**Hand-over after the campus visit: one-person self-driving electric wheelchair**

The university wants to carry staff, patients and visitors who can't walk far between its buildings. The vehicle takes one seated rider, finds its own way along mapped routes and stops for people ahead. The rider can take over by hand, and can stop it at once from the seat. An attendant must be able to push it when it is dead.

**Volume and money:** 20 a year. Parts and bought items should stay under US$5,000 per vehicle. They will pay no more than US$6,000 for tooling in all.

**Rider and loads**
- Rider up to 100 kg.
- 760 N wherever riders push themselves up at their sides, controls included (the armrest load of ISO 7176-8).
- 1,000 N from a foot on the floor, its edges or anything that juts out ahead of it. People will step there.

**Where it goes**
- Corridors and paved paths, in dry weather, with the odd wet patch.
- Ramps of 1 in 12, driven up without a rest and held when stopped.
- Door thresholds of 5 mm, from standstill.
- Narrowest door: 850 mm clear. Smallest lift car: 1,250 mm deep.
- It must turn round in a corridor 1.6 m wide without shunting.

**Performance**
- At least 5 km/h on the level, to keep up with someone walking beside it.
- 1.5 hours of driving between charges.
- No more than 85 kg empty, because two porters sometimes lift it into a van.

**Charging:** the campus already has mobility-scooter chargers, 24 V and 5 A, with a three-pole XLR plug. The vehicle must take that plug and must not drive off while connected.

Their own technicians will service it, so batteries and electronics must come out without stripping the body.

---

**What the campus asks of the wheels**

I design for 177 kg: a 100 kg rider and 77 kg of vehicle. That weighs 1,736 N. On 1 in 12 the slope takes 144 N and rolling drag, at 2 %, 35 N. With 300 mm wheels each of two motors needs 179 × 0.15 / 2 = 13.4 N m.

**1. Turning in 1.6 m: two driven wheels and two casters**

Steered front wheels lose. With the inner one at 45° on this 730 mm wheelbase, a U-turn needs about 3 m. Two rear wheels driven in opposite directions turn the vehicle about the middle of their axle. The front pod's corner then sweeps hypot(362, 910) = 979 mm and the rear corner about 406 mm, so the turn needs 1.39 m.

The casters carry about 40 kg each. At a 5 mm threshold a 125 mm caster needs 785 × 0.426 = 334 N, which with drag is 28 N m per motor. A 100 mm caster needs 31 N m.

**2. Torque without a gearbox in the frame: geared hub motors**

The bought motor gives 13.5 N m rated, 30 N m peak and 106 rpm, or 6.0 km/h. A direct-drive hub would need 24 times the rotor's torque. Each motor has a spring brake that closes without power, and a red hand lever that frees the wheel for pushing.

The axle's flats sit in a slot of a 6.35 mm steel plate, so a wheel drops out with its lead on. The wheel's 476 N acts 45 mm outside the plate and gives about 64 MPa in the hollow 16 mm axle at rest.

**3. Knowing where it is**

A 100-tooth pulley on each wheel drives a 20-tooth one on a 600-pulse encoder. That makes 3,000 pulses a turn, or 0.31 mm of travel. A laser scanner under the nose sees feet and walls, a depth camera on the left arm sees what stands higher, and a sonar in each front pod covers glass.

A 1,250 mm lift car leaves no room for the 1.39 m turn, so the vehicle backs out. With every sensor looking ahead it would run blind towards whoever waits at the door. Two more sonars, glued into the tail panel 400 mm apart, therefore look to the rear. When either hears something within 0.4 m, the encoder board is to stop the backing, under hand control too. More would hold the vehicle in the lift's door: in a 1.6 m corridor its nose can swing only once the sonars, 190 mm behind the axle, are within 1,600 − 979 − 190 = 431 mm of the far wall. A turn on the spot isn't stopped, as the tail may then pass a wall more closely; whether it is safe for someone beside the tail is to be tested. Backing is to be limited to 0.3 m/s: with 0.2 s to react and 1 m/s² of braking, the vehicle stops in 0.06 + 0.045 = 0.11 m. The sonars can miss a thin leg at the tail's middle or corners, and soft clothes answer weakly, so this is to be tested, and the tail still needs a contact strip that stops the drives.

**4. A frame that two porters can lift**

Springs would keep all four wheels loaded on rough ground, but they add arms, pivots and cost. The routes are paved, so the frame is rigid: S235 tube, 30 × 30 × 2, welded. Half the rider's weight at the middle of one rail gives about 90 N m, or just under 60 MPa at a drilled hole.

Two 12 V, 20 Ah lead-acid blocks suit the chargers and the price. Doubling them adds 12 kg and breaks the 85 kg limit. They stand low between two cross bars.

**5. Feet land on metal, not on the body**

- Floor: a 3.04 mm aluminium plate on the front bars.
- Sills: four steel ribs on each side, 0.8 mm under the skin, between outriggers. With a foot on the two outer ribs' rear ends, an outrigger sees about 176 MPa. All on the outermost, it gives the outrigger 204 and the rib's 60 mm overhang 246, over S235's 235: the rib must be deeper there.
- Nose: four ribs. One alone, loaded 50 mm out, sees about 110 MPa.
- Scanner: a 6.35 mm steel roof, 94 mm across over a 76 mm scanner, at about 70 MPa in plain bending and more where its flanges begin. The printed hood below carries only the scanner.

**6. Arms that take a rider's push**

760 N on a console acts 171 mm ahead of the arm's boss: 130 N m. Friction under two M6 screws is no safe path for that, so two hardened 5 mm dowels, 24.5 mm apart, take 5.3 kN each, or 270 MPa in shear. The 20 × 2.5 tube sees 215 MPa at the boss.

A 9.53 mm S355 bracket leads the load down the seat's side and across the pan to the seat rib, at an estimated 230 MPa. Its head runs on to the rear as a rail under the armrest, because 4 mm ABS alone would not hold a rider. The shell's side is bonded to it. With the push at the lid's front edge, 223 mm ahead, the tube sees 289 and the bracket at most 300 of S355's 355 MPa, the hardened dowels 352 in shear.

**7. A body for US$6,000 of tooling**

Injection moulds for panels this large would spend the whole sum on a fraction of one panel. Deck, hatch, fairings, discs and seat shell are vacuum-formed from ABS over plugs and trimmed on a router. This asks for draft: the fairing's band has 3°, the seat's sides 1.5°. The nose turns under and can't be drawn with the deck, so two sintered nylon chins close it.

Formed sheet varies in thickness. The seat's bolts therefore clamp rib to steel spigot, 8.5 mm long, and sponge washers hold the shell.

**8. Stopping, charging and leads**

Stop button and key switch stand beside the right armrest. The button drops a self-holding relay, which opens the contactor, disables the driver and closes both brakes. Releasing it starts nothing. The charge socket's third pole bars the drives.

Motor leads leave through the hollow axles to plugs under the power tray. Arm leads run through the tubes, behind the side liners and down the pedestal through grommets.

**Making, at 20 a year**

- Tube: sawn and drilled in jigs.
- Steel plate: laser cut, folded where needed, mostly welded, and powder coated; the encoder holders are zinc plated.
- Floor plate and electronics trays: aluminium 5052, laser cut.
- Seat ribs: 9.53 mm flat bar, bent and drilled in a jig.
- Bushes, bosses, spacers and rollers: turned.
- Consoles, pulleys, hood, chins and stop pod: sintered PA12, which needs no tool.
- Board covers and belt guards: printed PETG.
- Pads: routed foam on 9 mm plywood.
- Bought: motors, casters, batteries, driver, computer, sensors, joystick, switches, lap belt.

**Assembly and service**

1. Ream each arm boss together with its bracket and mark the pair. Weld and coat the frame, then rivet on the floor plate.
2. Fit casters and encoders. Hang the belts on the wheels' pulleys, lift the wheels into their slots, then slip the belts over the encoders' pulleys and tension them. Glue the rear sonars into the tail panel.
3. Bolt on the pedestal. Fit scanner, chins, deck, mat and fairings.
4. Bolt on the seat, fit the arms, bond the shell's sides, thread the leads, then add liners, belt and cushions, and last the consoles with joystick, screen and camera.
5. Hang the logic tray from below with four screws. Put the power tray and batteries in through the hatch, which two hand screws hold. They come out the same way.

**Check against the brief**

| Target | Verdict |
|---|---|
| 100 kg rider | rail met at rest, about 60 of 235 MPa, casters at 40 of 200 kg each; the axle's 64 leaves out thread, preload and fatigue, to be worked out; seat frame and pedestal to be tested |
| 5 km/h | met, 6.0 |
| 1 in 12 | not shown: 13.4 of 13.5 N m on an assumed 2 % drag leaves almost no reserve, so the climb, motor heating and brake hold (10.8 N m a wheel) are to be tested, and a stronger motor fitted if they fail |
| 5 mm threshold | 28 of 30 N m by working; the reserve is small and hangs on where the rider sits, so to be tested; failing that, larger casters |
| 850 mm door | met, 771 over the discs |
| 1,250 mm lift | met, 1,131 from scanner roof to anti-tip rollers |
| 1.6 m corridor | met, 1.39 |
| 85 kg | met by working: the pieces add up to about 77, over the 70 first estimated; to be weighed |
| 1.5 h | to be tested; 480 Wh × 0.7 / 145 W = 2.3 h, with 83 W for the motors and 62 W for electronics and brakes |
| 760 N at the sides | arm tubes, dowels and brackets met by working, at the lid's edge too; consoles with their lids, stop pod, armrests and bond to be tested |
| 1,000 N foot | nose ribs met, 110 of 235 MPa; outermost sill rib missed, 246; floor plate (90 mm bay, 45 mm overhang) and the peak in the scanner roof to be worked out; the skin between the nose ribs and on the pods' front ends to be tested, and ribbed if it gives; the empty vehicle should tip only at about 1,300 N on the sill's end, to be tested |
| Mapped routes, stopping for people ahead | sensors and computer provided, with two sonars for backing; their software and the tail's contact strip aren't in the model yet; to be tested, also with people close behind the tail |
| Hand control, stop from the seat, pushing when dead | provided; to be tested |
| Charger | met: XLR socket, drives barred |
| Dry use, wet patches | splash walls on the power tray; to be tested |
| Service | met: trays and batteries leave with deck and seat in place |
| US$5,000 and US$6,000 | not costed; parts and plugs must be priced before release; formed panels, lead-acid blocks and the unsprung frame serve them |

Trade-offs I accept:
- Thresholds much over 5 mm must be taken rolling.
- The underside is open, so rain and puddles are out.
- The cushion is only about 300 mm deep and the headrest is low for a tall adult; the university must still say whether that suits its riders.
- A new seat shell means cutting the bond, and arm bosses don't interchange.

design.py (build123d, millimetres) builds the pieces and their assembly, and ends with product, the parts list, where each made piece names the folder of its shop programs. Its other words: bodies: what moves as one, the first standing still; joins: how the copies of a body hold; joints: a tree, each at 0 in the pose drawn; couples: gears, screws, belts and cables; rolls: how it runs on the floor; cables: drawn only; order: each copy with the way it comes from, and how far; show: about six seconds of the product at work; along: threaded on before the wire is fixed; carries: the load of its use; yearly: how many are made in a year; spec: the ratings, loads, sizes and flows of such a product; drives: what moves each axis; tools: tool points with their payload; tolerances: datums, sizes and fits that matter, by piece. Part 1 of 4:

FILE: design.py
import functools
import math

from build123d import *


# SEATER, a single-passenger autonomous electric transporter. The nose points to -y; +x is the rider's left.
SIDES = (1, -1)
UP, DOWN, LEFT, RIGHT, AHEAD, BEHIND = (0, 0, 1), (0, 0, -1), (1, 0, 0), (-1, 0, 0), (0, -1, 0), (0, 1, 0)
STANDING = (Align.CENTER, Align.CENTER, Align.MIN)
HANGING = (Align.CENTER, Align.CENTER, Align.MAX)
CLEAR = {3: 3.4, 4: 4.5, 5: 5.5, 6: 6.6, 8: 9}  # clearance holes
PITCH = {3: 0.5, 4: 0.7, 5: 0.8, 6: 1, 8: 1.25, 12: 1.75, 16: 2}
WASHER, SMALL_WASHER = 1.6, 0.8  # thickness of M6 and M8 washers, and of M4 ones
SUNK_HEAD, TAPPING_HOLE = 8.96, 2.3  # head of a countersunk M4 screw, pilot for a 2.9 tapping screw
CLINCH = {4: (5.4, 7.9, 2), 6: (8.7, 11, 4)}  # clinch nuts: shank, body, height
RIVET_NUT_HOLE, RIVET_NUT_HEAD, RIVET_HOLE, RIVET_HEAD, TEE_NUT_HOLE, STANDOFF_D, STANDOFF_H = 7, 1, 4.1, 7.6, 8, 4.2, 10
LIGHT, SHEET, PLATE, HEAVY, STOUT = 2.28, 3.04, 4.76, 6.35, 9.53  # stock thicknesses
HEAVY_BEND, CHANNEL_BEND, STOUT_BEND = 8, 7, 22  # inside radii

# Body. Outlines are chains of circles (u, v, radius) joined by tangents; a negative radius is a hollow.
WALL = 3
SEAM_X, SEAM_GAP = 286, 1
BAND_X, FLANK_X, BAND_DRAFT = 362, 379, 3
FRONT_POD, REAR_POD = (-416, 163, 108), (390, 240, 188)
SILL_Z = 163
FAIRING = [FRONT_POD, (-228, SILL_Z - 90, -90), (135, SILL_Z - 70, -70), REAR_POD, (55, 394, -110), (-265, 443, -200)]
FLANK_INSET, FLANK_EDGE = 21, 12
CASTER_RELIEF_X, TYRE_RELIEF_X = 356, 338  # the underside of the fairing is cut back for the wheels
CASTER_RELIEF, TYRE_RELIEF = (-448, -240), (215, 150)  # from and to y; from y and up to z
FLOOR_Z, PEDESTAL_Z = 220, 505
NOSE = (*FRONT_POD[:2], FLOOR_Z - FRONT_POD[1])
SWEEP = (-256, FLOOR_Z + 130, -130)  # the footwell curves up into the pedestal
BROW = (-77, PEDESTAL_Z - 25, 25)
CROWN = (275, PEDESTAL_Z - 110, 110)
TAIL = (426, 246, 150)
SPINE = [NOSE, TAIL, CROWN, BROW, SWEEP]
PEDESTAL_X, PEDESTAL_LEAN = 204, 10  # half-width of the top; slope of the flanks
# Rows of the deck: y on the spine, y on the seam, how far crown and foot stand out from the flank's plane, share of the pod's radius by which the foot lies under the seam.
DECK_ROWS = [(-416, -416, -16, 28, 0), (-330, -330, -24, 22, 0), (-256, -250, -26, 16, 0), (-178, -150, -20, 10, 0), (-140, -90, -8, 4, 0), (-120, -45, 0, 0, 0),
             (-102, -5, 0, 0, 0), (-77, 10, 0, 0, 0), (70, 68, 0, 0, 0), (175, 135, 0, 0, 0.03), (275, 230, -12, 0, 0.15),
             (360, 310, -36, 0, 0.27), (450, 420, -55, 0, 0.28), (530, 520, -50, 0, 0.12), (562, 564, -45, 0, 0)]
DECK_CORNER = 36
CHIN_Y = -455  # how far the nose turns under
NOSE_SPLIT_Z = 176  # the chins part from the deck, which can't be drawn under
NOTCH_X, NOTCH_FLARE = 105, 35  # the scanner's notch widens downward
CHIN_SHELF, CHIN_SCREWS = (125, 185), (138, 172)
HATCH_Z = 254
HATCH_EDGE = [(128, 235), (68, 290), (76, 365), (118, 458), (172, 482), (172, 520)]  # the seam between deck and hatch, seen from the side
HATCH_EDGE_R = [0, 45, 200, 30, 12, 0]
DISC_D, DISC_H, DISC_WALL, DISC_DRAFT = 124, 6.5, 1.5, 15
MAT_T, GLUE = 3, 0.1
MAT = [(84, -408, 8), (100, -440, 8), (190, -440, 16), (190, -228, 14), (135, -228, 10), (135, -76, 0)]  # left half, seen from above: x, y, corner radius
SILL_SCREWS, SILL_SCREW_Z = (-177, 82), 212
PEG_Y, PEG_HOLE, PANEL_CLEAR = -405, 12, 8  # a peg under the front disc; these holes take up a welded frame's scatter
TONGUE, TONGUE_AT = (24, 60, 3), (144, 185)  # they hook the hatch under the deck
SONAR_X, SONAR_ANGLE, SONAR_D = 304, 9, 14
SONAR_L = 50
PANEL_HOLE, PANEL_NOTCH = 22.5, (3.2, 4)  # the standard 22 mm cut-out, and the notch that clocks what it holds

TUBE, TUBE_WALL, TUBE_R = 30, 2, 3
FRAME_TOP = FLOOR_Z - WALL - SHEET - 0.02
FRAME_Z, FRAME_BOTTOM = FRAME_TOP - TUBE / 2, FRAME_TOP - TUBE
RAIL_X = 234
RAIL_IN, RAIL_OUT, RAIL_FRONT = RAIL_X - TUBE / 2, RAIL_X + TUBE / 2, -415
NOSE_BAR_Y, CASTER_BAR_Y, BATTERY_BAR_Y = RAIL_FRONT + TUBE / 2, -280, 339
SEAT_BOLT_X, SEAT_BOLT_Y = 100, (-60, 140)  # four M8 on a 200 square
FOOT_BOLT_X, FOOT = 145, (78, 165)
TOP_PLATE = (128, -77, 190)  # half-width, front, rear
TOP_PLATE_Z = PEDESTAL_Z - WALL - SHEET - 0.02
SEAT_BOSS_D, SPIGOT_D, SPIGOT_H, BUSH_D, BUSH_CHAMFER = 22, 14, 8.5, 16, 1.5
SEAT_WASHER = (SPIGOT_D + 0.5, 30, 6)  # sponge: bore, outside, free thickness
OUTRIGGER, OUTRIGGER_TAB = FLANK_X - WALL - RAIL_OUT, (27, 20)  # reach; the tab's hole from the leg's back, and its width
NOSE_RIB_X, NOSE_RIB_GAP = (-165, -55, 55, 165), 0.4
SILL_RIB_X, SILL_RIB_Y = (277, 293, 320, 347), (-430, -96)  # one under the deck's edge, three under the fairing's band; from and to
SILL_RIB_DEPTH, SILL_RIB_LEG, SILL_RIB_FOOT, SILL_RIB_GAP = 22, 20, 200, 0.8
BUSH_HOLE = 16.27  # a 41/64 inch drill
TOP_SCREWS = [(s * 100, y) for s in SIDES for y in (0, 80)]
FLOOR_REAR, RIVET_X = -220, (-130, -45, 45, 130)
FLOOR_RIVETS = [(x, y) for y in (NOSE_BAR_Y, CASTER_BAR_Y) for x in RIVET_X]
FLOOR_SCREWS = [(s * 120, y) for s in SIDES for y in (-365, -310)]
TAIL_LEAN, TAIL_PAD, PAD_FITTED = 10, 4, 3.6
TAIL_SCREWS = (140, 315)  # for the hatch and for the fairings
TAIL_LOW, TAIL_EAR = -100, 15
CHARGE_AT, BREAKER_AT = (-70, -62), (173, -62)
TAIL_SONAR_AT = [(s * 200, -62) for s in SIDES]  # they look behind when the vehicle backs out of a lift
XLR_HOLE, XLR_SCREWS, XLR_FLANGE, XLR_GASKET, XLR_DEPTH = 24, [(-9.5, 12), (9.5, -12)], (26, 31, 3), 1, 24  # the D-size cut-out of an XLR chassis socket; its flange; its depth behind the panel's face

# Casters: all. They swing inside the front pods, under the sills: however they point, the empty vehicle bears 1,300 N on the outer sill rib before it tips.
CASTER_X, CASTER_Y, CASTER_HOLES = 246, (NOSE_BAR_Y + CASTER_BAR_Y) / 2, (80, 60)
CASTER_D, CASTER_W, CASTER_HUB, CASTER_AXLE, TRAIL = 125, 37, 44, 10, 38
CASTER_H, CASTER_TOP, CASTER_SHEET = 155, (100, 85), 3  # floor to top plate; that plate; the steel it is pressed from
RACE_D, RACE_H, KING_PIN = 64, 11, 12
CASTER_PLATE_W = 104

# Drive: all. Along the axle, sizes count outward from the motor plate.
WHEEL_D, TYRE_W, RIM_D, TRACK = 300, 55, 230, 600
AXLE_Y, AXLE_Z, AXLE_X = REAR_POD[0], WHEEL_D / 2, RAIL_OUT + HEAVY
TYRE_AT = TRACK / 2 - AXLE_X
RIM_W, RIM_FLANGE, RIM_PCD = 44, (8, 3), 212  # a split rim: between its flanges; their height and thickness; the ring's six screws
AXLE_D, AXLE_FLATS, AXLE_LENGTH, AXLE_BORE = 16, 13, 32, 10
LEVER_L, LEVER_T, LEVER_THROW = 165, 4, 25  # the brake's hand release
RELEASE_D, RELEASE_FLATS, RELEASE_BORE, RELEASE_COLLAR = 13, 10.5, 7.6, 2.5  # the head of its sleeve, which passes the M16 nut's 13.8 core
JAW_W, JAW_T, JAW_Z, JAW_SCREW = 20, 8, -39, 9  # the lever's jaw: width, thickness and middle; its screw, from the axis
SUN, BIG_PLANET, SMALL_PLANET, RING = 12, 48, 12, 72  # teeth of module 1: 24 to 1
PLANET_R = (SUN + BIG_PLANET) / 2
HUB_FACE, PULLEY_PCD, PULLEY_PILOT = 16, 48, 28
BELT_PITCH, BELT_W, BELT_TEETH, BELT_AT, BELT_C = 2, 6, 140, 10, 75.6  # GT2, 280 long
WHEEL_TEETH, ENCODER_TEETH, BELT_LAND, BELT_BACK = 100, 20, 0.254, 0.376
BELT_TOOTH = [(0.216, 0.706), (0.481, 0.471), (0.68, 0)]
PULLEY_FROM, PULLEY_TEETH_Z, PULLEY_RIM, PULLEY_HUB_D, PULLEY_HUB_Z, SET_SCREW_Z = 5.5, (6.5, 13.5), 0.8, 16, -4, 1
INSERT, INSERT_AT = (4, 4), 7.7  # M3 heat-set insert: diameter and length; radius of its mouth
ENCODER_D, ENCODER_L, ENCODER_SHAFT, ENCODER_REACH, ENCODER_FLAT, ENCODER_PCD = 38, 35, 6, 20, 2.5, 30
HOLDER_SCREWS, HOLDER_Z = [(39, s * 20) for s in SIDES], -HEAVY - PLATE  # the holder lies on the motor plate's inner face
GUARD, GUARD_H, GUARD_LID, GUARD_WALL = [(-40, 36), (7, 36), (BELT_C + 13, 7)], 15, 1.5, 8  # half of its inside
GUARD_SCREW_X, GUARD_SCREW_Y = (-35, -15), 40
ROLLER_AT, ROLLER_D, ROLLER_W, AXLE_SLEEVE = (572, 70), 60, 22, (8.2, 12)  # it runs on an axle spacer, and meets a wall before anything on the tail does
ROLLER_BORE, ROLLER_PLAY, ROLLER_CHAMFER = 12.3, 0.4, 2

BATTERY, BATTERY_Z, TERMINAL_X, BATTERY_PLAY = (181, 77, 167), 70, 72, 4.2  # 12 V 20 Ah block
BATTERY_PAD = (60, 14, 6)  # foam takes up the play; tray and strap shut the batteries in behind it
STRAP_Z = BATTERY_Z + BATTERY[2] + BATTERY_PLAY
BATTERY_Y, BATTERY_WALL, BATTERY_END = (SEAT_BOLT_Y[1] + BATTERY_BAR_Y) / 2, (BATTERY_BAR_Y - SEAT_BOLT_Y[1] - TUBE) / 2, 100
TRAY_W, TRAY_LIP, TRAY_SCREW_Y, SPLASH_H, STRAP_W = 160, 16, 55, 95, 90
TRAY_Z = FRAME_TOP + RIVET_NUT_HEAD + LIGHT
LOGIC_Y, POWER_Y = 40, 432
COMPUTER, COMPUTER_AT, COMPUTER_HOLES = (110, 110, 55), (-15, 0), (124, 84)
CONVERTER, CONVERTER_AT, CONVERTER_HOLES = (66, 56, 30), [(-165, -34), (-165, 34)], 80
DRIVER, DRIVER_AT, DRIVER_HOLES = (124, 90, 34), (20, 22), (138, 66)
CONTACTOR, CONTACTOR_AT, CONTACTOR_HOLES = (46, 42, 52), (170, 14), 60
ENCODER_BOARD, ENCODER_BOARD_AT = (84, 104), (165, 0)
FEED_FUSE, FEED_FUSE_AT, FEED_FUSE_HOLES, FUSE_TABS, RECEPTACLE = (30, 16, 30), (170, -45), 44, 16, (7, 10, 20)
FUSE_BOARD, FUSE_BOARD_AT, FUSE_BOARD_POST = (124, 104), (-159, 2), (-9, -30)  # a fifth post stands behind the front terminals
BOARD_THICK, BOARD_EDGE, COVER_H, COVER_EARS = 1.6, 4.5, 30, 126
FUSE_COVER_H, FUSE_COVER_EARS = 38, [(s * 40, 63) for s in SIDES]
GROMMET_D = 20
LOGIC_GROMMETS, POWER_GROMMETS = [(80, 58)], [(182, 58), (-74, 58)]
MOTOR_SOCKETS, SOCKET_DEPTH, MOTOR_PLUG = [(65, -55), (-25, -55)], 15, (12, 45)  # in the power tray's floor; the plug's diameter and length
BOARD_Z = STANDOFF_H - LIGHT
NANO_X = 18.5
PLUG_Y = (-36, -24, -12, 0, 12, 24, 36)  # on the encoder board: joystick, two sonars, 5 V, two encoders, driver
SIDE_TERMINALS = dict(charger=-35, battery=-21, key=-2, coil=17, driver=34)  # on the fuse board
FRONT_TERMINALS = dict(status=-42, brakes=-22, stop=2, computer=22, logic=36)
SCANNER_AT, SCANNER_D, SCANNER_H, SCANNER_Z, SCANNER_HOLES = (0, -482), 76, 41, 148, 40
HOOD_D, HOOD_Z, HOOD_SCREW_AT = 94, (136, 160), (22, -425)  # the drum under the nose: a steel roof, and a printed skirt under it
ROOF_Z, ROOF_W, ROOF_FLANGE_Y, SCANNER_HEAD_HOLE = HOOD_Z[1] - HEAVY, 160, -455, 6.6  # the roof's underside; its width over the flanges, and where they end

# Seat
SEAT_Z, SEAT_X, SEAT_TOP = 528, 268, 926
SEAT_FRONT, SEAT_REAR = -172, 185
SEAT_WALL, SEAT_R, SEAT_HEEL, SEAT_CORNER = 4, 30, 45, 50
SEAT_TAPER, SEAT_DRAFT, BACK_LEAN = 3, 1.5, 11  # the sides have draft
LIP_Z = SEAT_Z + 22
SEAT_EDGE = [(-200, LIP_Z), (-146, LIP_Z), (-116, 600), (-74, 762), (158, 808), (212, SEAT_TOP + 10)]  # lip and armrest, seen from the side
SEAT_EDGE_R = [0, 30, 120, 70, 50, 0]
BELT_WINDOW = [(122, 598, 8), (155, 603, 8), (160, 645, 8)]
SEAT_CABLE, SEAT_CABLE_HOLE = (158, -22), 25
RIB_W, RIB_FRONT, HEAD_BEND, HEAD_LEAN, RIB_END = 40, -138, 420, 32, 85
CUSHION_SCREW_Y, BACK_SCREWS, HEAD_SCREW = -118, (250, 360), 58
ANCHOR = (240, 128, 602)  # the lap belt's bolts, at the hips and inside the belt windows
REEL, BUCKLE, STALK, WEBBING, BELT_LEAN, BELT_BEND = (52, 52, 50), (46, 62, 22), 45, (38, 1.2), 30, 20
STOP_AT, STOP_POD, STOP_OUT, POD_WALL = (38, 722), (116, 60, 60), 32, 3  # stop button and key switch stand upright beside the right armrest: y and z of their pod; sizes; from the wall
SWITCH_PITCH = 60  # the key stands behind the button
STOP_SCREWS, STOP_LEAD = (102, 42), (-38, 16)  # each lead's hole: under the pod's top, and its diameter
KEY_CABLE = (-SEAT_CABLE[0], STOP_AT[0] + SWITCH_PITCH / 2)
CABLE_WAYS = [(s * SEAT_CABLE[0], SEAT_CABLE[1]) for s in SIDES] + [KEY_CABLE]  # through pan and deck
BOARD_T, COVER_T = 9, 1  # plywood and vinyl
COIN_D, COIN_T, COINS = 22, 3, [(-100, 582), (38, 600), (38, 715), (165, 780)]  # hook-and-loop coins hold the liners, which come off for the cables
STITCH_R, STITCH_DEPTH = 6.35, 3  # the covers' seams are drawn down into round grooves in the foam; "seam" is two points on the left one
CUSHION = dict(outline=[(-183, -112, 40), (183, -112, 40), (177, 40, 40), (135, 106, 40), (-135, 106, 40), (-177, 40, 40)], low=BOARD_T, height=78, edge=34, hem=0, seam=[(178, -152), (168, 146)])
BACKREST = dict(outline=[(-190, 130, 26), (190, 130, 26), (172, 378, 38), (-172, 378, 38)], low=BOARD_T, height=45, edge=24, hem=0, seam=[(148, 104), (140, 416)])
HEADREST = dict(outline=[(-132, 20, 21), (132, 20, 21), (76, 103, 58), (-76, 103, 58)], low=BOARD_T, height=46, edge=19, hem=0, seam=[(128, 0), (92, 160)])
LINER = dict(outline=[(-106, 578, 17), (82, 578, 17), (140, 600, -38), (158, 660, 17), (208, 900, 20), (120, 866, -55), (-24, 704, 72)], low=COIN_T + BOARD_T, height=26, edge=12, hem=10, seam=[])

# Control arms
ARM_Y, ARM_Z, ARM_OUT, ARM_D, ARM_WALL = -62, 712, 19, 20, 2.5
BOSS_D, BOSS_H, BOSS_BORE, BOSS_FLOOR, BOSS_SOCKET = 38, 34, 32, 6, 12  # a cup; heights count from the shell's outer face
BOSS_SCREWS, BOSS_DOWELS, DOWEL = (10.4, 70), (13.3, 113), (5, 20)  # radius and angle from ahead
ARM_WAY, ARM_WAY_D = -8, 15  # the cables' hole in the cup's floor; it passes a USB-C plug
BRACKET_W, BRACKET_ROOT, BRACKET_FLARE = 44, 70, 95  # the bracket's width up the wall, and at the rib; the length over which it widens
BRACKET_PLAY = 1  # between the bracket and the liner's board
ARMREST = [(ARM_Y, ARM_Z, BRACKET_W / 2), (-46, 733, 18), (110, 770, 9)]  # the bracket's head runs on to the rear as a rail under the armrest: y, z and radius of head, shoulder and tip
CONSOLE_Y, CONSOLE_LID, CONSOLE_TILT, CONSOLE_WALL, CONSOLE_FLOOR = -178, (64, 112), 22, 3, -15
CONSOLE_BASE = (-63, 100)  # its middle and its length
LID_AT, LID_T, LID_SCREWS = (-55, 48), 3, (48, 96)
ARM_END, ARM_SCREWS = -72, (-34, -58)  # from the console's rear
CAMERA, CAMERA_Y, CAMERA_SCREWS = (124, 26, 29), -160, 95  # RealSense D455
JOYSTICK_AT, MOUNT_AT, SCREEN_LEAD = 4, -22, (0, 22, 15)
BALL_Z, MOUNT_SCREWS, SCREEN_SCREWS, SCREEN_Z, SCREEN = 24, 32, 64, 40, (72, 126, 8)


# ---------------------------------------------------------------- sketches and places
def tan(degrees):
    return math.tan(math.radians(degrees))


def polar(radius, degrees):
    return radius * math.cos(math.radians(degrees)), radius * math.sin(math.radians(degrees))


def at(point, z_dir=UP, x_dir=None):
    return Plane(origin=tuple(point), z_dir=tuple(z_dir), x_dir=x_dir).location


def spot(place, x=0, y=0, z=0):
    return tuple((place * Pos(x, y, z)).position)


def grid(dx, dy, centre=(0, 0)):
    return [(centre[0] + s * dx / 2, centre[1] + t * dy / 2) for s in SIDES for t in SIDES]


def pair(dx, centre=(0, 0)):
    return [(centre[0] + s * dx / 2, centre[1]) for s in SIDES]


def above_and_below(radius, degrees):
    return [polar(radius, s * degrees) for s in SIDES]


def grown(circles, by):
    return [(u, v, r + by) for u, v, r in circles]


def tangents(circles):
    """For each circle of an anticlockwise chain: where the outline arrives, the middle of its arc, and where it leaves."""
    ways = [math.atan2(b[1] - a[1], b[0] - a[0]) - math.asin((b[2] - a[2]) / math.dist(a[:2], b[:2])) for a, b in zip(circles, circles[1:] + circles[:1])]
    arcs = []
    for (u, v, r), come, go in zip(circles, ways[-1:] + ways, ways):
        turn = math.copysign(math.copysign(1, r) * (go - come) % math.tau, r)
        arcs.append([(u + r * math.sin(come + turn * t), v - r * math.cos(come + turn * t)) for t in (0, 0.5, 1)])
    return arcs


def chain(circles):
    """The face inside a chain of circles."""
    arcs, edges = tangents(circles), []
    for arc, following in zip(arcs, arcs[1:] + arcs[:1]):
        edges += [Edge.make_three_point_arc(*arc), Edge.make_line(arc[2], following[0])]
    return Face(Wire(edges))


def rounded(corners, radii):
    """The face inside a polygon with rounded corners."""
    with BuildLine() as line:
        FilletPolyline(corners, radius=radii, close=True)
    return Face(line.wire())


def strip(corners, radii, thickness):
    """The section of a bent sheet that lies to the left of a line with rounded corners."""
    with BuildLine() as line:
        FilletPolyline(corners, radius=radii)
    ways = [(Vector(b) - Vector(a)).normalized() for a, b in zip(corners, corners[1:])]
    lefts = [Vector(-w.Y, w.X) for w in ways]
    far = [Vector(c) + (a + b) * (thickness / (1 + a.dot(b))) for c, a, b in zip(corners, lefts[:1] + lefts, lefts + lefts[-1:])]
    with BuildLine() as other:
        FilletPolyline(far, radius=[r - math.copysign(thickness, a.cross(b).Z) for r, a, b in zip(radii, ways, ways[1:])])
        Line(corners[0], far[0])
        Line(corners[-1], far[-1])
    return Face(Wire([*line.edges(), *other.edges()]))


def half_section(points):
    """The face through points (radius, z), to revolve about Z."""
    return Face(Wire.make_polygon([(r, 0, z) for r, z in points]))


def ring(bore, outside, low, high):
    return half_section([(bore / 2, low), (outside / 2, low), (outside / 2, high), (bore / 2, high)])


def side_x(y):
    """Half the width of the seat shell, at the height of the arms."""
    return SEAT_X - (y - SEAT_FRONT) * tan(SEAT_TAPER)


def flank_x(z):
    """Half the width of the pedestal."""
    return PEDESTAL_X + (PEDESTAL_Z - z) * tan(PEDESTAL_LEAN)


def on_band(pod, x, degrees, inside=0):
    """A place on the fairing's band round a pod, z pointing out; degrees count from the rear, over the top."""
    y, z = polar(pod[2] - (abs(x) - SEAM_X) * tan(BAND_DRAFT) - inside, degrees)
    return at((x, pod[0] + y, pod[1] + z), (math.copysign(tan(BAND_DRAFT), x), *polar(1, degrees)))


TAIL_WAY = Vector(0, *polar(1, TAIL_LEAN))
TAIL_SEAT = REAR_POD[2] - (TAIL_SCREWS[1] - SEAM_X) * tan(BAND_DRAFT)
TAIL_AT = at(Vector(0, *REAR_POD[:2]) + TAIL_WAY * (TAIL_SEAT - WALL - PAD_FITTED), TAIL_WAY, RIGHT)  # rear face of the tail panel; its rubber pads are squeezed
on_tail = lambda where: TAIL_AT * Pos(-where[0], where[1])  # its own x runs to the right
RAIL_REAR = TAIL_AT.position.Y - SHEET / TAIL_WAY.Y + (TAIL_AT.position.Z - FRAME_Z) * tan(TAIL_LEAN)
AXLES = [at((s * AXLE_X, AXLE_Y, AXLE_Z), (s, 0, 0), AHEAD) for s in SIDES]
CASTERS = [Pos(s * CASTER_X, CASTER_Y, 0) for s in SIDES]
FLIP, lift = Rot(180, 0, 0), lambda z: Pos(0, 0, z)
LOGIC, POWER = Pos(0, LOGIC_Y, FRAME_BOTTOM - RIVET_NUT_HEAD), Pos(0, POWER_Y, TRAY_Z)  # one tray hangs under the rails, the other lies on them
CUSHION_AT = Pos(0, 0, SEAT_Z + SEAT_WALL + STOUT)
BACK_AT = Location((0, SEAT_REAR, SEAT_Z), (90 - BACK_LEAN, 0, 0)) * Pos(0, 0, SEAT_WALL + STOUT)
HEAD_AT = BACK_AT * Pos(0, HEAD_BEND, -STOUT) * Rot(BACK_LEAN - HEAD_LEAN, 0, 0) * Pos(0, 0, STOUT)
WALLS = [at((s * side_x(0), 0, ARM_Z), (-s, -tan(SEAT_TAPER), tan(SEAT_DRAFT)), (tan(SEAT_TAPER), -s, 0)) * Pos(0, -ARM_Z, SEAT_WALL) for s in SIDES]  # inner faces of the seat's sides
BOSSES = [wall * Pos(-s * ARM_Y, ARM_Z, -SEAT_WALL) * Rot(0, 180, 0) * Rot(0, 0, 90 + 90 * s) for s, wall in zip(SIDES, WALLS)]  # z outward, x ahead
STOP_POD_PLACE = WALLS[1] * Pos(*STOP_AT, -SEAT_WALL) * Rot(-90, 0, 0)  # z up, y outward
SWITCHES = pair(SWITCH_PITCH, (0, STOP_OUT))
KEY_PLACE, STOP_PLACE = [STOP_POD_PLACE * Pos(*p) for p in SWITCHES]
ARM_ROOT = (BOSSES[0] * Pos(0, 0, ARM_OUT)).position
CONSOLES = [Pos(s * ARM_ROOT.X, CONSOLE_Y, ARM_ROOT.Z) for s in SIDES]
LID = Location((0, *LID_AT), (-CONSOLE_TILT, 0, 0))
LIDS = [console * LID * Pos(0, 0, LID_T) for console in CONSOLES]  # their upper faces
MOUNT_PLACE = LIDS[1] * Pos(0, MOUNT_AT)


# ---------------------------------------------------------------- body
def top_line(circles, nose, tail):
    """Points (y, z) along the inside of the skin, a quarter of a millimetre apart: from under the nose, over the top, to the tail."""
    wire = chain(grown(circles, -WALL)).outer_wire()
    count = round(wire.length * 4)
    points = [(p.X, p.Y) for p in wire.positions([k / count for k in range(count)])]
    ends = [(u + polar(r - WALL, angle)[0], v + polar(r - WALL, angle)[1]) for (u, v, r), angle in ((nose, 262), (tail, -4))]
    first = min(range(count), key=lambda k: math.dist(points[k], ends[0]))
    points = points[first:] + points[:first]
    if points[4][1] < points[0][1]:
        points = points[:1] + points[:0:-1]
    return points[:min(range(count), key=lambda k: math.dist(points[k], ends[1])) + 1]


def between(a, b, t):
    return [u + (v - u) * t for u, v in zip(a, b)]


def flowing(rows, step):
    """Rows at even steps, on curves that pass through the given ones and never overshoot them."""
    spans = [(b[0] - a[0]) * 0.8 + (b[1] - a[1]) * 0.2 for a, b in zip(rows, rows[1:])]
    rates = [[(v - u) / h for u, v in zip(a, b)] for a, b, h in zip(rows, rows[1:], spans)]
    slopes = [rates[0], *([2 * p * q / (p + q) if p * q > 0 else 0 for p, q in zip(a, b)] for a, b in zip(rates, rates[1:])), rates[-1]]
    for k, h in enumerate(spans):
        count = max(round(h / step), 4)
        for t in (i / count for i in range(count)):
            yield [(1 + 2 * t) * (1 - t) ** 2 * a + t * (1 - t) ** 2 * h * p + t * t * (3 - 2 * t) * b + t * t * (t - 1) * h * q for a, b, p, q in zip(rows[k], rows[k + 1], slopes[k], slopes[k + 1])]
    yield rows[-1]


def deck_section(spine, seam, crown_out, foot_out, sink, turned_under):
    """One section from seam to seam: flat crown, rounded shoulder, straight flank, hollow foot."""
    valley = between(seam, REAR_POD[:2], sink)
    levels = (FLOOR_Z - WALL, FRONT_POD[1] + FRONT_POD[2] - WALL) if turned_under else (spine[1], valley[1])
    crown_x, foot_x = [flank_x(z) + out - WALL * math.hypot(1, tan(PEDESTAL_LEAN)) for z, out in zip(levels, (crown_out, foot_out))]
    crown, foot = (crown_x, *spine), (foot_x, *valley)
    share = DECK_CORNER / math.hypot(math.dist(crown, foot), 3 * DECK_CORNER)
    half = [(crown_x / 2, *spine), (crown_x - DECK_CORNER, *spine), crown, between(crown, foot, share), between(crown, foot, 0.5), between(crown, foot, 1 - 1.3 * share),
            foot, ((foot_x + SEAM_X) / 2, *between(valley, seam, 0.5)), (SEAM_X - 3, *seam), (SEAM_X + 3, *seam), (SEAM_X + 8, *seam)]
    poles = [(-x, y, z) for x, y, z in half[::-1]] + [tuple(p) for p in half]
    return Wire([Edge.make_bspline(poles, [0] * 3 + list(range(len(poles) - 2)) + [len(poles) - 3] * 3, 3)])


@functools.cache
def deck_face():
    """The inside of chins, deck and hatch: one surface from nose to tail."""
    spine, seam = top_line(SPINE, NOSE, TAIL), top_line(FAIRING, FRONT_POD, REAR_POD)
    find = lambda line, y: next(k for k in range(len(line)) if line[k][0] >= y and line[k][1] > FRONT_POD[1])
    rows = [(find(spine, ys), find(seam, ye), *sizes) for ys, ye, *sizes in DECK_ROWS]
    nose = [(rows[0][0] * t, rows[0][1] * t, *rows[0][2:]) for t in (0, 0.3, 0.6, 0.8)]
    rows = [*nose, *rows, (len(spine) - 1, len(seam) - 1, *rows[-1][2:])]
    along = lambda line, k: between(line[int(k)], line[min(int(k) + 1, len(line) - 1)], k % 1)
    return Shell.make_loft([deck_section(along(spine, i), along(seam, k), *sizes, i < rows[len(nose)][0]) for i, k, *sizes in flowing(rows, 64)]).face()


@functools.cache
def deck_skin():
    """The inner surface, and an outer one a wall's thickness off it."""
    inner, across, along = deck_face(), [k / 38 for k in range(39)], [k / 200 for k in range(201)]
    outer = Shell.make_loft([Wire([Edge.make_spline([inner.position_at(u, v) + inner.normal_at(u, v) * WALL for u in across], parameters=across)]) for v in along]).face()
    return Solid(Shell([inner, outer, *map(Face.make_surface_from_curves, inner.edges(), outer.edges())]))


def hatch_side(gap):
    """Seen from the side: what lies ahead of the hatch's seam (gap < 0) or behind it (gap > 0)."""
    edge, far = [(y + gap, z - gap / 2) for y, z in HATCH_EDGE], math.copysign(700, gap)
    return rounded([(edge[0][0], 0), *edge, (far, edge[-1][1]), (far, 0)], [0, *HATCH_EDGE_R, 0, 0])


DECK_TOP_HOLES = [(s * SEAT_BOLT_X, y, SEAT_BOSS_D + 3) for s in SIDES for y in SEAT_BOLT_Y] + [(*p, SEAT_CABLE_HOLE) for p in CABLE_WAYS]


def make_deck():
    with BuildPart() as countersink:
        revolve(half_section([(0, -2 * WALL), (CLEAR[4] / 2, -2 * WALL), (CLEAR[4] / 2, (CLEAR[4] - SUNK_HEAD) / 2), (SUNK_HEAD / 2 + 1, 1), (0, 1)]), Axis.Z)
    with BuildPart() as deck:
        add(deck_skin())
        with Locations((0, 0, NOSE_SPLIT_Z)):
            Box(2 * SEAM_X - SEAM_GAP, 1400, 400, align=STANDING, mode=Mode.INTERSECT)
        extrude(Plane.YZ * hatch_side(-SEAM_GAP / 2), amount=SEAM_X + 5, both=True, mode=Mode.INTERSECT)
        with BuildSketch(Plane.XY.offset(FRAME_Z)):
            for x, y, d in DECK_TOP_HOLES:
                with Locations((x, y)):
                    Circle(d / 2)
            with Locations(TOP_SCREWS):
                Circle(PANEL_CLEAR / 2)
        extrude(amount=PEDESTAL_Z, mode=Mode.SUBTRACT)
        with Locations([(x, y, FLOOR_Z) for x, y in FLOOR_SCREWS]):  # countersunk, under the mat
            add(countersink.part.solid().transform_geometry(Matrix()), mode=Mode.SUBTRACT)
    return deck.part


HATCH_SCREWS = [on_tail((s * TAIL_SCREWS[0], 0)) * Pos(0, 0, PAD_FITTED + WALL) for s in SIDES]


def make_hatch():
    with BuildPart() as hatch:
        add(deck_skin())
        with Locations((0, 0, HATCH_Z)):
            Box(2 * SEAM_X - SEAM_GAP, 1400, 400, align=STANDING, mode=Mode.INTERSECT)
        extrude(Plane.YZ * hatch_side(SEAM_GAP / 2), amount=SEAM_X + 5, both=True, mode=Mode.INTERSECT)
        with Locations(HATCH_SCREWS):
            Cylinder(CLEAR[8] / 2, 4 * WALL, mode=Mode.SUBTRACT)
    return hatch.part


def make_hatch_tongue():
    """Cemented under the hatch; its ramp slides under the deck."""
    width, length, thickness = TONGUE
    with BuildPart() as tongue:
        with BuildSketch(Plane.YZ):
            Polygon((-length / 2, -thickness), (length / 2, -thickness), (length / 2, 0), (8 - length / 2, 0), (-length / 2, -thickness / 2), align=None)
        extrude(amount=width / 2, both=True)
    return tongue.part


PAD_Z, PAD_T = FRAME_BOTTOM - RIVET_NUT_HEAD, 8  # printed pads hang under the nose bar


def hanger(front, low):
    """Seen from the side: a shelf at the height low that steps up to a pad under the nose bar."""
    return strip([(front, low), (RAIL_FRONT - 20, low), (RAIL_FRONT, PAD_Z - PAD_T), (RAIL_FRONT + TUBE, PAD_Z - PAD_T)], [PAD_T + 4, 4], PAD_T)


@functools.cache
def make_left_chin():
    with BuildPart() as chin:
        add(deck_skin())
        top, outer = NOSE_SPLIT_Z - SEAM_GAP / 4, SEAM_X - SEAM_GAP / 2
        with BuildSketch(Plane.XZ.offset(-CHIN_Y)):
            Polygon((NOTCH_X, top), (NOTCH_X + top * tan(NOTCH_FLARE), 0), (outer, 0), (outer, top), align=None)
        extrude(amount=150, mode=Mode.INTERSECT)
        extrude(Plane.YZ.offset(CHIN_SHELF[0]) * hanger(NOSE[0] - NOSE[2] + WALL / 2, NOSE[1]), amount=CHIN_SHELF[1] - CHIN_SHELF[0], dir=LEFT)
        with Locations([(x, NOSE_BAR_Y, PAD_Z) for x in CHIN_SCREWS]):
            Cylinder(CLEAR[5] / 2, 4 * PAD_T, mode=Mode.SUBTRACT)
    return chin.part


def make_right_chin():
    with BuildPart() as chin:
        mirror(make_left_chin(), Plane.YZ)
    return chin.part


@functools.cache
def fairing_body(wall, past=0):
    """The left fairing as a solid, less a wall: drafted band, wide bevel, flat flank."""
    start, slope = SEAM_X + SEAM_GAP / 2 - past, tan(BAND_DRAFT)
    bevel = math.degrees(math.atan2(FLANK_INSET, FLANK_X - BAND_X))
    band_x = BAND_X - wall * tan((bevel + BAND_DRAFT) / 2)
    band = wall + slope * (band_x - SEAM_X)
    flank = slope * (BAND_X - SEAM_X) + FLANK_INSET + wall * tan((90 - bevel) / 2)
    with BuildPart() as body:
        for x, inset in ((start, wall + slope * (start - SEAM_X)), (band_x, band), (FLANK_X - wall, flank)):
            with BuildSketch(Plane.YZ.offset(x)):
                add(chain(grown(FAIRING, -inset)))
        loft(ruled=True)
        fillet([e for e in body.edges() if e.bounding_box().min.X > band_x - 1 and e.bounding_box().size.X < 0.1], FLANK_EDGE - wall)
    return body.part


SONAR_PLACES = [on_band(FRONT_POD, s * SONAR_X, 180 - SONAR_ANGLE) for s in SIDES]
TAIL_SONARS = [on_tail(where) for where in TAIL_SONAR_AT]
SILL_HOLES = [(y, PANEL_CLEAR) for y in SILL_SCREWS] + [(PEG_Y, PEG_HOLE)]
POD_SCREWS = [on_tail((s * TAIL_SCREWS[1], 0)) * Pos(0, 0, PAD_FITTED + WALL + 0.25) for s in SIDES]


@functools.cache
def make_left_fairing():
    with BuildPart() as fairing:
        add(fairing_body(0))
        add(fairing_body(WALL, 5), mode=Mode.SUBTRACT)
        with Locations((SEAM_X, CASTER_RELIEF[0])):
            Box(CASTER_RELIEF_X - SEAM_X, CASTER_RELIEF[1] - CASTER_RELIEF[0], SILL_Z + 20, align=Align.MIN, mode=Mode.SUBTRACT)
        with Locations((SEAM_X, TYRE_RELIEF[0])):
            Box(TYRE_RELIEF_X - SEAM_X, 2 * REAR_POD[2], TYRE_RELIEF[1], align=Align.MIN, mode=Mode.SUBTRACT)
        for place, d in [(at((FLANK_X, y, SILL_SCREW_Z), LEFT), d) for y, d in SILL_HOLES] + [(POD_SCREWS[0], PANEL_CLEAR), (SONAR_PLACES[0], SONAR_D)]:
            with Locations(place):
                Cylinder(d / 2, 4 * WALL, mode=Mode.SUBTRACT)
    return fairing.part


def make_right_fairing():
    with BuildPart() as fairing:
        mirror(make_left_fairing(), Plane.YZ)
    return fairing.part


def dish(wall, past=0):
    """A pod's disc as a solid, less a wall."""
    foot, slope = DISC_D / 2 - wall * math.hypot(1, tan(DISC_DRAFT)), tan(DISC_DRAFT)
    with BuildPart() as body:
        revolve(half_section([(0, -past), (foot + past * slope, -past), (foot - (DISC_H - wall) * slope, DISC_H - wall), (0, DISC_H - wall)]), Axis.Z)
        fillet(body.edges().sort_by(Axis.Z)[-1], 5 - wall)
    return body.part


def make_pod_disc():
    with BuildPart() as disc:
        add(dish(0))
        add(dish(DISC_WALL, 1), mode=Mode.SUBTRACT)  # room for the fairing's peg
    return disc.part


def make_mat():
    """The floor mat and the pedestal's facing, in one strip."""
    outline = MAT + [(-x, y, r) for x, y, r in MAT[::-1]]
    with BuildPart() as under:
        extrude(Plane.YZ * chain(grown(SPINE, GLUE)), amount=SEAM_X, both=True)
        extrude(Plane.XY.offset(FRAME_Z - 10) * rounded([c[:2] for c in outline], [c[2] for c in outline]), amount=PEDESTAL_Z, dir=UP, mode=Mode.INTERSECT)
    with BuildPart() as mat:
        add(Solid.thicken(Shell([face for face in under.faces() if face.normal_at().Z > 0.01]), MAT_T))
    return mat.part


def make_tail_pad():
    with BuildPart() as pad:
        revolve(ring(CLEAR[6], 18, 0, TAIL_PAD), Axis.Z)
    return pad.part


SCANNER_SCREWS, HOOD_SCREWS = grid(SCANNER_HOLES, SCANNER_HOLES, SCANNER_AT), pair(2 * HOOD_SCREW_AT[0], (0, HOOD_SCREW_AT[1]))


def make_scanner_hood():
    """Lies under the steel bracket and carries only the scanner, which is screwed to it upside down. Both come off from below with two screws."""
    low, (x, y) = HOOD_Z[0], HOOD_SCREW_AT
    with BuildPart() as hood:
        with Locations((*SCANNER_AT, low)):
            Cone(HOOD_D / 2 - 4, HOOD_D / 2 - 1, ROOF_Z - low, align=STANDING)
        with BuildSketch(Plane.XY.offset(ROOF_Z)):
            with Locations((0, SCANNER_AT[1])):
                RectangleRounded(2 * x + 20, y + 10 - SCANNER_AT[1], 6, align=(Align.CENTER, Align.MIN))
        extrude(amount=-PAD_T)
        with Locations((*SCANNER_AT, SCANNER_Z)):
            Cylinder(SCANNER_D / 2 + 0.5, ROOF_Z - low, align=HANGING, mode=Mode.SUBTRACT)
            Box(12, HOOD_D, ROOF_Z - low, align=(Align.CENTER, Align.MIN, Align.MAX), mode=Mode.SUBTRACT)  # the lead leaves here
        for spots, size in ((SCANNER_SCREWS, 3), (HOOD_SCREWS, 5)):
            with Locations([(*p, ROOF_Z) for p in spots]):
                Hole(CLEAR[size] / 2, PAD_T)
    return hood.part


# ---------------------------------------------------------------- seat
def back_y(z, wall=0):
    return SEAT_REAR + (z - SEAT_Z) * tan(BACK_LEAN) - wall * math.hypot(1, tan(BACK_LEAN))


@functools.cache
def bucket(wall, top):
    """The seat shell as a solid, less a wall."""
    low, front_y = SEAT_Z + wall, lambda z: SEAT_FRONT + SEAT_REAR - back_y(z, wall)
    with BuildPart() as body:
        extrude(Plane.YZ * rounded([(front_y(low), low), (back_y(low, wall), low), (back_y(top, wall), top), (front_y(top), top)], [0, SEAT_HEEL - wall, 0, 0]), amount=300, both=True)
        for side in WALLS:
            split(bisect_by=Plane(side * Pos(0, 0, wall - SEAT_WALL)))
        fillet([e for e in body.edges() if e.center().Y < SEAT_FRONT and e.bounding_box().size.Z > 1], SEAT_CORNER - wall)
        fillet([e for e in body.edges() if e.center().Z < low + 1 and e.center().Y < SEAT_FRONT + wall + 1], SEAT_R - wall)  # runs on up both rear corners
    return body.part


def seat_side():
    """Seen from the side: what the router leaves of the shell."""
    return rounded([*SEAT_EDGE, (320, SEAT_EDGE[-1][1]), (320, SEAT_Z - 10), (SEAT_EDGE[0][0], SEAT_Z - 10)], [*SEAT_EDGE_R, 0, 0, 0])


# Holes through rib and shell, each (place on the rib's face, screw size)
PAN_HOLES = [(CUSHION_AT * Pos(0, y), size) for y, size in ((CUSHION_SCREW_Y, 6), (SEAT_BOLT_Y[0], 8), (SEAT_BOLT_Y[1], 8))]
BACK_HOLES = [(BACK_AT * Pos(0, v), 6) for v in BACK_SCREWS]
SHELL_HOLES = {6: CLEAR[6], 8: SPIGOT_D + 1}  # the M8 screws clamp steel only
RIB_HOLES = PAN_HOLES + BACK_HOLES + [(HEAD_AT * Pos(0, HEAD_SCREW), 6)]
RIB_Z, RIB_EDGE = SEAT_Z + SEAT_WALL, SEAT_BOLT_X + RIB_W / 2
RIB_LINE = [(RIB_FRONT, RIB_Z), (back_y(RIB_Z, SEAT_WALL), RIB_Z), *(spot(HEAD_AT, 0, v, -STOUT)[1:] for v in (0, RIB_END))]
RIB_RADII = [SEAT_HEEL - SEAT_WALL, STOUT_BEND]
ARM_HOLE = BOSS_D + 2  # the arm's boss passes the shell, and bears on steel
on_stop_wall = lambda x, z: STOP_POD_PLACE * at((x, 0, z), BEHIND)  # z outward
STOP_SCREW_PLACES = [on_stop_wall(*p) for p in grid(*STOP_SCREWS, (0, -STOP_POD[2] / 2))]
STOP_HOLES = [(place, CLEAR[3]) for place in STOP_SCREW_PLACES] + [(on_stop_wall(x, STOP_LEAD[0]), STOP_LEAD[1]) for x, _ in SWITCHES]


def arm_hole():
    """Seen from the side."""
    return Pos(*spot(BOSSES[0], 0, 0, -SEAT_WALL / 2)[1:]) * Face(Wire.make_circle(ARM_HOLE / 2))


def make_seat_shell():
    with BuildPart() as shell:
        add(bucket(0, SEAT_TOP))
        add(bucket(SEAT_WALL, SEAT_TOP + 20), mode=Mode.SUBTRACT)
        extrude(Plane.YZ * seat_side(), amount=300, both=True, mode=Mode.INTERSECT)
        extrude(Plane.YZ * chain(BELT_WINDOW), amount=300, both=True, mode=Mode.SUBTRACT)
        for place, size in PAN_HOLES + BACK_HOLES:
            with Locations([Pos(s * SEAT_BOLT_X, 0, 0) * place for s in SIDES]):
                Cylinder(SHELL_HOLES[size] / 2, 30, mode=Mode.SUBTRACT)
        with Locations([(*p, SEAT_Z) for p in CABLE_WAYS]):
            Cylinder(SEAT_CABLE_HOLE / 2, 20, mode=Mode.SUBTRACT)
        extrude(Plane.YZ * arm_hole(), amount=300, both=True, mode=Mode.SUBTRACT)
        for place, d in STOP_HOLES:
            with Locations(place):
                Cylinder(d / 2, 20, mode=Mode.SUBTRACT)
    return shell.part


def make_seat_rib():
    """Carries cushion, backrest and headrest to the pedestal."""
    with BuildPart() as rib:
        extrude(Plane.YZ * strip(RIB_LINE, RIB_RADII, STOUT), amount=RIB_W / 2, both=True)
        for place, size in RIB_HOLES:
            with Locations(place):
                Cylinder(CLEAR[size] / 2, 3 * STOUT, mode=Mode.SUBTRACT)
    return rib.part


DOWEL_PRESS, DOWEL_SLIP = DOWEL[0] - 0.02, DOWEL[0] + 0.03  # in the boss, and in the bracket: reamed in line, with the two screwed together
BRACKET_TOP = BOSSES[0] * Pos(0, 0, -SEAT_WALL)  # on the shell's inner face
TIE_Y = BRACKET_TOP.position.Y - (BRACKET_TOP.position.X - RIB_EDGE) * tan(SEAT_TAPER)


def armrest_rail(circles):
    """Seen from the side: from the head to the shoulder, and from there to the tip."""
    return [chain(circles[:2]), chain(circles[1:])]


@functools.cache
def make_left_arm_bracket():
    """Carries arm and armrest down the shell's side and across the pan to the rib, widening as the moment grows: 230 MPa with 760 N on the console.
    The shell's side is bonded to it, and the liner's upper edge bears on its rail."""
    section = Plane(BRACKET_TOP.position, x_dir=(*polar(1, SEAT_TAPER), 0), z_dir=(*polar(1, SEAT_TAPER - 90), 0))
    lean, low = tan(SEAT_DRAFT) * polar(1, SEAT_TAPER)[0], RIB_Z - BRACKET_TOP.position.Z
    with BuildPart() as bracket:
        extrude(section * strip([(-SEAT_X, low), (low * lean, low), (0, 0)], [STOUT_BEND + STOUT], STOUT), amount=BRACKET_W / 2, both=True)
        split(bisect_by=Plane.YZ.offset(RIB_EDGE))
        with BuildSketch(Plane((RIB_EDGE, TIE_Y, RIB_Z))):
            middle, half = BRACKET_FLARE * tan(SEAT_TAPER), BRACKET_W / 2 - 0.5
            Polygon((0, -BRACKET_ROOT / 2), (BRACKET_FLARE, middle - half), (BRACKET_FLARE, middle + half), (0, BRACKET_ROOT / 2), align=None)
        extrude(amount=STOUT)
        with BuildSketch(Plane(WALLS[0])):
            add(armrest_rail([(-y, z, r) for y, z, r in ARMREST]))
        extrude(amount=STOUT)
        with Locations(BRACKET_TOP):
            with Locations(above_and_below(*BOSS_SCREWS)):  # tapped M6
                Cylinder(3, 3 * STOUT, mode=Mode.SUBTRACT)
            with Locations(above_and_below(*BOSS_DOWELS)):
                Cylinder(DOWEL_SLIP / 2, 3 * STOUT, mode=Mode.SUBTRACT)
        with BuildSketch(Plane(BRACKET_TOP)):  # the arm's cables leave to the rear
            with Locations((ARM_WAY - BRACKET_W / 2, 0)):
                SlotCenterToCenter(BRACKET_W, ARM_WAY_D)
        extrude(amount=2 * STOUT, both=True, mode=Mode.SUBTRACT)
    return bracket.part


def make_right_arm_bracket():
    with BuildPart() as bracket:
        mirror(make_left_arm_bracket(), Plane.YZ)
    return bracket.part


def make_seat_tie():
    """Joins the ribs in line with the arm brackets."""
    with BuildPart() as tie:
        Box(2 * SEAT_BOLT_X - RIB_W, BRACKET_ROOT, STOUT, align=STANDING)
    return tie.part


def make_belt_bracket():
    """Carries one end of the lap belt from the hip to the rib."""
    x, _, z = ANCHOR
    with BuildPart() as bracket:
        extrude(Plane.XZ * strip([(RIB_EDGE, RIB_Z), (x, RIB_Z), (x, z)], [BELT_BEND + HEAVY], HEAVY), amount=RIB_W / 2, both=True)
        with Locations(at((x, 0, z), LEFT)):
            Cylinder(RIB_W / 2, HEAVY, align=HANGING)
            Cylinder(CLEAR[8] / 2, 3 * HEAVY, mode=Mode.SUBTRACT)
    return bracket.part


def make_seat_washer():
    """Holds the pan up against the ribs, however thick it comes off the former: a pan of 4 mm squeezes it by 25 %, one of 7 by 75 %."""
    return sleeve(*SEAT_WASHER)


def make_stop_pod():
    """Holds stop button and key switch under the rider's right hand. Its top is z = 0, and the seat's wall closes its side y = 0."""
    length, reach, height = STOP_POD
    with BuildPart() as pod:
        for wall, mode in ((0, Mode.ADD), (POD_WALL, Mode.SUBTRACT)):
            with BuildSketch(Plane.XY.offset(-wall)):
                RectangleRounded(length - 2 * wall, 2 * (reach - wall), 16 - wall)
                split(bisect_by=Plane.XZ, keep=Keep.BOTTOM)
            extrude(amount=2 * wall - height, mode=mode)
        with BuildSketch(Plane.XZ):  # bosses in the four corners
            with Locations(grid(*STOP_SCREWS, (0, -height / 2))):
                RectangleRounded(10, 14, 2)
                Circle(TAPPING_HOLE / 2, mode=Mode.SUBTRACT)
        extrude(amount=-12)
        with Locations(SWITCHES):
            Hole(PANEL_HOLE / 2, POD_WALL)
        with Locations((SWITCH_PITCH / 2, STOP_OUT + 11)):  # clocks the key switch
            Box(*PANEL_NOTCH, POD_WALL, align=HANGING, mode=Mode.SUBTRACT)
    return pod.part

def seams(sizes):
    """Both seams of a pad, each from end to end."""
    return [[(s * x, y) for x, y in sizes["seam"]] for s in SIDES if sizes["seam"]]


def padding(sizes, skin, low):
    """An upholstered pad from the height low up: upright sides, a round edge, and sunk seams."""
    with BuildPart() as body:
        extrude(Plane.XY.offset(low) * chain(grown(sizes["outline"], skin)), amount=sizes["height"] + skin - low, dir=UP)
        fillet(body.edges().group_by(Axis.Z)[-1], sizes["edge"] + skin)
        for start, end in seams(sizes):
            with Locations(at((*start, sizes["height"] + STITCH_R - STITCH_DEPTH), Vector(end) - Vector(start), UP)):
                Cylinder(STITCH_R - skin, math.dist(start, end), align=STANDING, mode=Mode.SUBTRACT)
    return body.part


def foam(sizes):
    return padding(sizes, 0, sizes["low"])


def cover(sizes):
    """Vinyl, stretched over the foam and down round the board's edge."""
    with BuildPart() as vinyl:
        add(padding(sizes, COVER_T, sizes["hem"]))
        add(padding(sizes, 0, -1), mode=Mode.SUBTRACT)
    return vinyl.part


def backing_board(sizes, nuts, heads=()):
    with BuildPart() as board:
        extrude(chain(sizes["outline"]), amount=BOARD_T, dir=UP)
        with Locations([(s * SEAT_BOLT_X, v) for s in SIDES for v in nuts]):
            Hole(TEE_NUT_HOLE / 2)
        for v in heads:
            with Locations(pair(2 * SEAT_BOLT_X, (0, v))):
                Hole(9)
    return board.part


LEFT_LINER = dict(LINER, outline=[(-u, v, r) for u, v, r in LINER["outline"][::-1]])


def make_cushion_board():
    return backing_board(CUSHION, [CUSHION_SCREW_Y], SEAT_BOLT_Y)


def make_backrest_board():
    return backing_board(BACKREST, BACK_SCREWS)


def make_headrest_board():
    return backing_board(HEADREST, [HEAD_SCREW])


def make_liner_board():
    """Cut out for the arm's bracket with its rail and, behind it, the arm's cables and the leads of stop button and key switch."""
    half = BRACKET_W / 2 + BRACKET_PLAY
    with BuildPart() as board:
        with BuildSketch():
            add(chain(LINER["outline"]))
            with Locations((ARM_Y - half, ARM_Z + half)):
                RectangleRounded(SEAT_CABLE[1] + 9 - ARM_Y + half, ARM_Z + half - SEAT_Z, half, align=(Align.MIN, Align.MAX), mode=Mode.SUBTRACT)
            add(armrest_rail(grown(ARMREST, BRACKET_PLAY)), mode=Mode.SUBTRACT)
            with Locations(pair(SWITCH_PITCH, (STOP_AT[0], SEAT_Z))):
                SlotCenterToCenter(2 * (STOP_AT[1] + STOP_LEAD[0] - SEAT_Z), STOP_LEAD[1], rotation=90, mode=Mode.SUBTRACT)
        extrude(amount=BOARD_T)
    return board.part


def make_cushion_foam():
    return foam(CUSHION)


def make_backrest_foam():
    return foam(BACKREST)


def make_headrest_foam():
    return foam(HEADREST)


def make_left_liner_foam():
    return foam(LEFT_LINER)


def make_right_liner_foam():
    return foam(LINER)


def make_cushion_cover():
    return cover(CUSHION)


def make_backrest_cover():
    return cover(BACKREST)


def make_headrest_cover():
    return cover(HEADREST)


def make_left_liner_cover():
    return cover(LEFT_LINER)


def make_right_liner_cover():
    return cover(LINER)


# ---------------------------------------------------------------- control arms
BOSS_CROSS = Location((0, 0, ARM_OUT), (0, 90 + SEAT_TAPER, 0))  # z along the arm
BOSS_CHAMFER, BOSS_SOCKET_D = 0.5, 20.24  # a 51/64 inch drill
BOSS_HOLES = [([(ARM_WAY, 0)], ARM_WAY_D), (above_and_below(*BOSS_SCREWS), CLEAR[6]), (above_and_below(*BOSS_DOWELS), DOWEL_PRESS)]
ARM_LENGTH = ARM_ROOT.Y - BOSS_SOCKET - CONSOLE_Y - ARM_END


def make_arm_boss():
    """A cup on the arm's bracket, held by two screws and clocked by two hardened dowels, which bear 5.3 kN each with 760 N on the console.
    With its cap off, a plug is drawn out of the tube and fed down through the floor."""
    with BuildPart() as boss:
        revolve(ring(0, BOSS_D, -SEAT_WALL, BOSS_H), Axis.Z)
        chamfer(boss.edges().filter_by(GeomType.CIRCLE), BOSS_CHAMFER)
        revolve(ring(0, BOSS_BORE, BOSS_FLOOR, BOSS_H), Axis.Z, mode=Mode.SUBTRACT)
        with Locations(BOSS_CROSS):
            Cylinder(BOSS_SOCKET_D / 2, BOSS_D, align=STANDING, mode=Mode.SUBTRACT)
        for spots, d in BOSS_HOLES:
            with Locations(spots):
                Hole(d / 2)
    return boss.part


def make_arm_tube():
    """Along y from its front end; two M4 holes in its underside take the console. Their screws clamp nylon, at 1 N m: 1.2 kN, where the thread bears 2.3."""
    with BuildPart() as tube:
        with BuildSketch(Plane.XZ):
            Circle(ARM_D / 2)
            Circle(ARM_D / 2 - ARM_WALL, mode=Mode.SUBTRACT)
        extrude(amount=-ARM_LENGTH)
        with Locations([(0, y - ARM_END) for y in ARM_SCREWS]):
            Cylinder(2, ARM_D, align=HANGING, mode=Mode.SUBTRACT)
    return tube.part


def console_body(wall):
    with BuildPart() as body:
        for plane, length in ((Plane(LID), CONSOLE_LID[1]), (Plane((0, CONSOLE_BASE[0], CONSOLE_FLOOR + wall)), CONSOLE_BASE[1])):
            with BuildSketch(plane):
                RectangleRounded(CONSOLE_LID[0] - 2 * wall, length - 2 * wall, 14 - wall)
        loft(ruled=True)
        fillet(body.edges().group_by(Axis.Z)[0], 7 - wall)
    return body.part


def make_console():
    """A wedge-shaped tub that slides on the arm; its origin lies on the arm's axis."""
    with BuildPart() as tub:
        add(console_body(0))
        add(console_body(CONSOLE_WALL), mode=Mode.SUBTRACT)
        with BuildSketch(Plane(LID)):  # bosses for the lid
            with Locations(grid(*LID_SCREWS)):
                Circle(4.5)
        extrude(amount=-11)
        add(console_body(0), mode=Mode.INTERSECT)
        with BuildSketch(Plane.XZ):  # sleeve
            Circle(-CONSOLE_FLOOR - 1)
            with Locations((0, CONSOLE_FLOOR)):
                Rectangle(16, 6, align=(Align.CENTER, Align.MIN))
        extrude(amount=3 - ARM_END)
        with BuildSketch(Plane.XZ.offset(-10)):
            Circle(ARM_D / 2 + 0.15)
        extrude(amount=10 - ARM_END, mode=Mode.SUBTRACT)
        with BuildSketch(Plane.XZ):  # cable way through the sleeve's shoulder and the front wall
            Circle(ARM_D / 2 - ARM_WALL)
        extrude(amount=-CAMERA_Y, mode=Mode.SUBTRACT)
        with Locations(LID), Locations(grid(*LID_SCREWS)):
            Hole(TAPPING_HOLE / 2, 8)
        with Locations([(0, y) for y in ARM_SCREWS]):
            Cylinder(CLEAR[4] / 2, 20, align=HANGING, mode=Mode.SUBTRACT)
    return tub.part


def console_lid(holes, notches=()):
    with BuildPart() as lid:
        with BuildSketch():
            RectangleRounded(*CONSOLE_LID, 14)
            for x, y, d in holes + [(*p, CLEAR[3]) for p in grid(*LID_SCREWS)]:
                with Locations((x, y)):
                    Circle(d / 2, mode=Mode.SUBTRACT)
            for where in notches:
                with Locations(where):
                    Rectangle(*PANEL_NOTCH, mode=Mode.SUBTRACT)
        extrude(amount=-LID_T)
    return lid.part


def make_joystick_lid():
    return console_lid([(0, JOYSTICK_AT, PANEL_HOLE)], [(0, JOYSTICK_AT + 11)])


def make_screen_lid():
    return console_lid([(*p, CLEAR[4]) for p in pair(MOUNT_SCREWS, (0, MOUNT_AT))] + [SCREEN_LEAD])


CAMERA_HOLES = [(*p, CLEAR[4]) for p in pair(CAMERA_SCREWS)] + [(0, 1, ARM_WAY_D)]  # the camera's two M4 holes, and its USB plug


def make_camera_bracket():
    low, half = CONSOLE_FLOOR - PLATE, CAMERA_SCREWS / 2 + 9
    plan = [(20, ARM_SCREWS[0] + 12), (20, CAMERA_Y + 60), (half, CAMERA_Y + 30), (half, CAMERA_Y - 5)]
    with BuildPart() as bracket:
        extrude(Plane.YZ * strip([(CAMERA_Y, 14), (CAMERA_Y, low), (0, low)], [PLATE + 5], PLATE), amount=half + 5, both=True)
        extrude(Plane.XY.offset(low - 1) * rounded(plan + [(-x, y) for x, y in plan[::-1]], [5, 10, 5, 0, 0, 5, 10, 5]), amount=50, dir=UP, mode=Mode.INTERSECT)
        with Locations([(0, y) for y in ARM_SCREWS]):
            Hole(CLEAR[4] / 2)
        with BuildSketch(Plane.XZ.offset(-CAMERA_Y)):
            for x, z, d in CAMERA_HOLES:
                with Locations((x, z)):
                    Circle(d / 2)
        extrude(amount=-PLATE, mode=Mode.SUBTRACT)
    return bracket.part


# ---------------------------------------------------------------- frame
# Holes in the tubes: (along, diameter, which wall: "top", "under" or "both")
RAIL_HOLES = [(y + s * TRAY_SCREW_Y, RIVET_NUT_HOLE, wall) for y, wall in ((LOGIC_Y, "under"), (POWER_Y, "top")) for s in SIDES]
HANGER_X = [s * x for s in SIDES for x in CHIN_SCREWS]
CASTER_BAR_HOLES = [(x, RIVET_HOLE, "top") for x in RIVET_X]
NOSE_BAR_HOLES = [(x, RIVET_HOLE, "top") for x in RIVET_X] + [(x, RIVET_NUT_HOLE, "under") for x in HANGER_X]
CROSS_BAR_HOLES = [(x, BUSH_HOLE, "both") for x in (-FOOT_BOLT_X, 0, FOOT_BOLT_X)]
POST_LENGTH = TOP_PLATE_Z - FRAME_TOP - HEAVY
SHOULDER_Z = RIB_Z - SPIGOT_H
SEAT_BOSS_H = SHOULDER_Z - TOP_PLATE_Z - SHEET
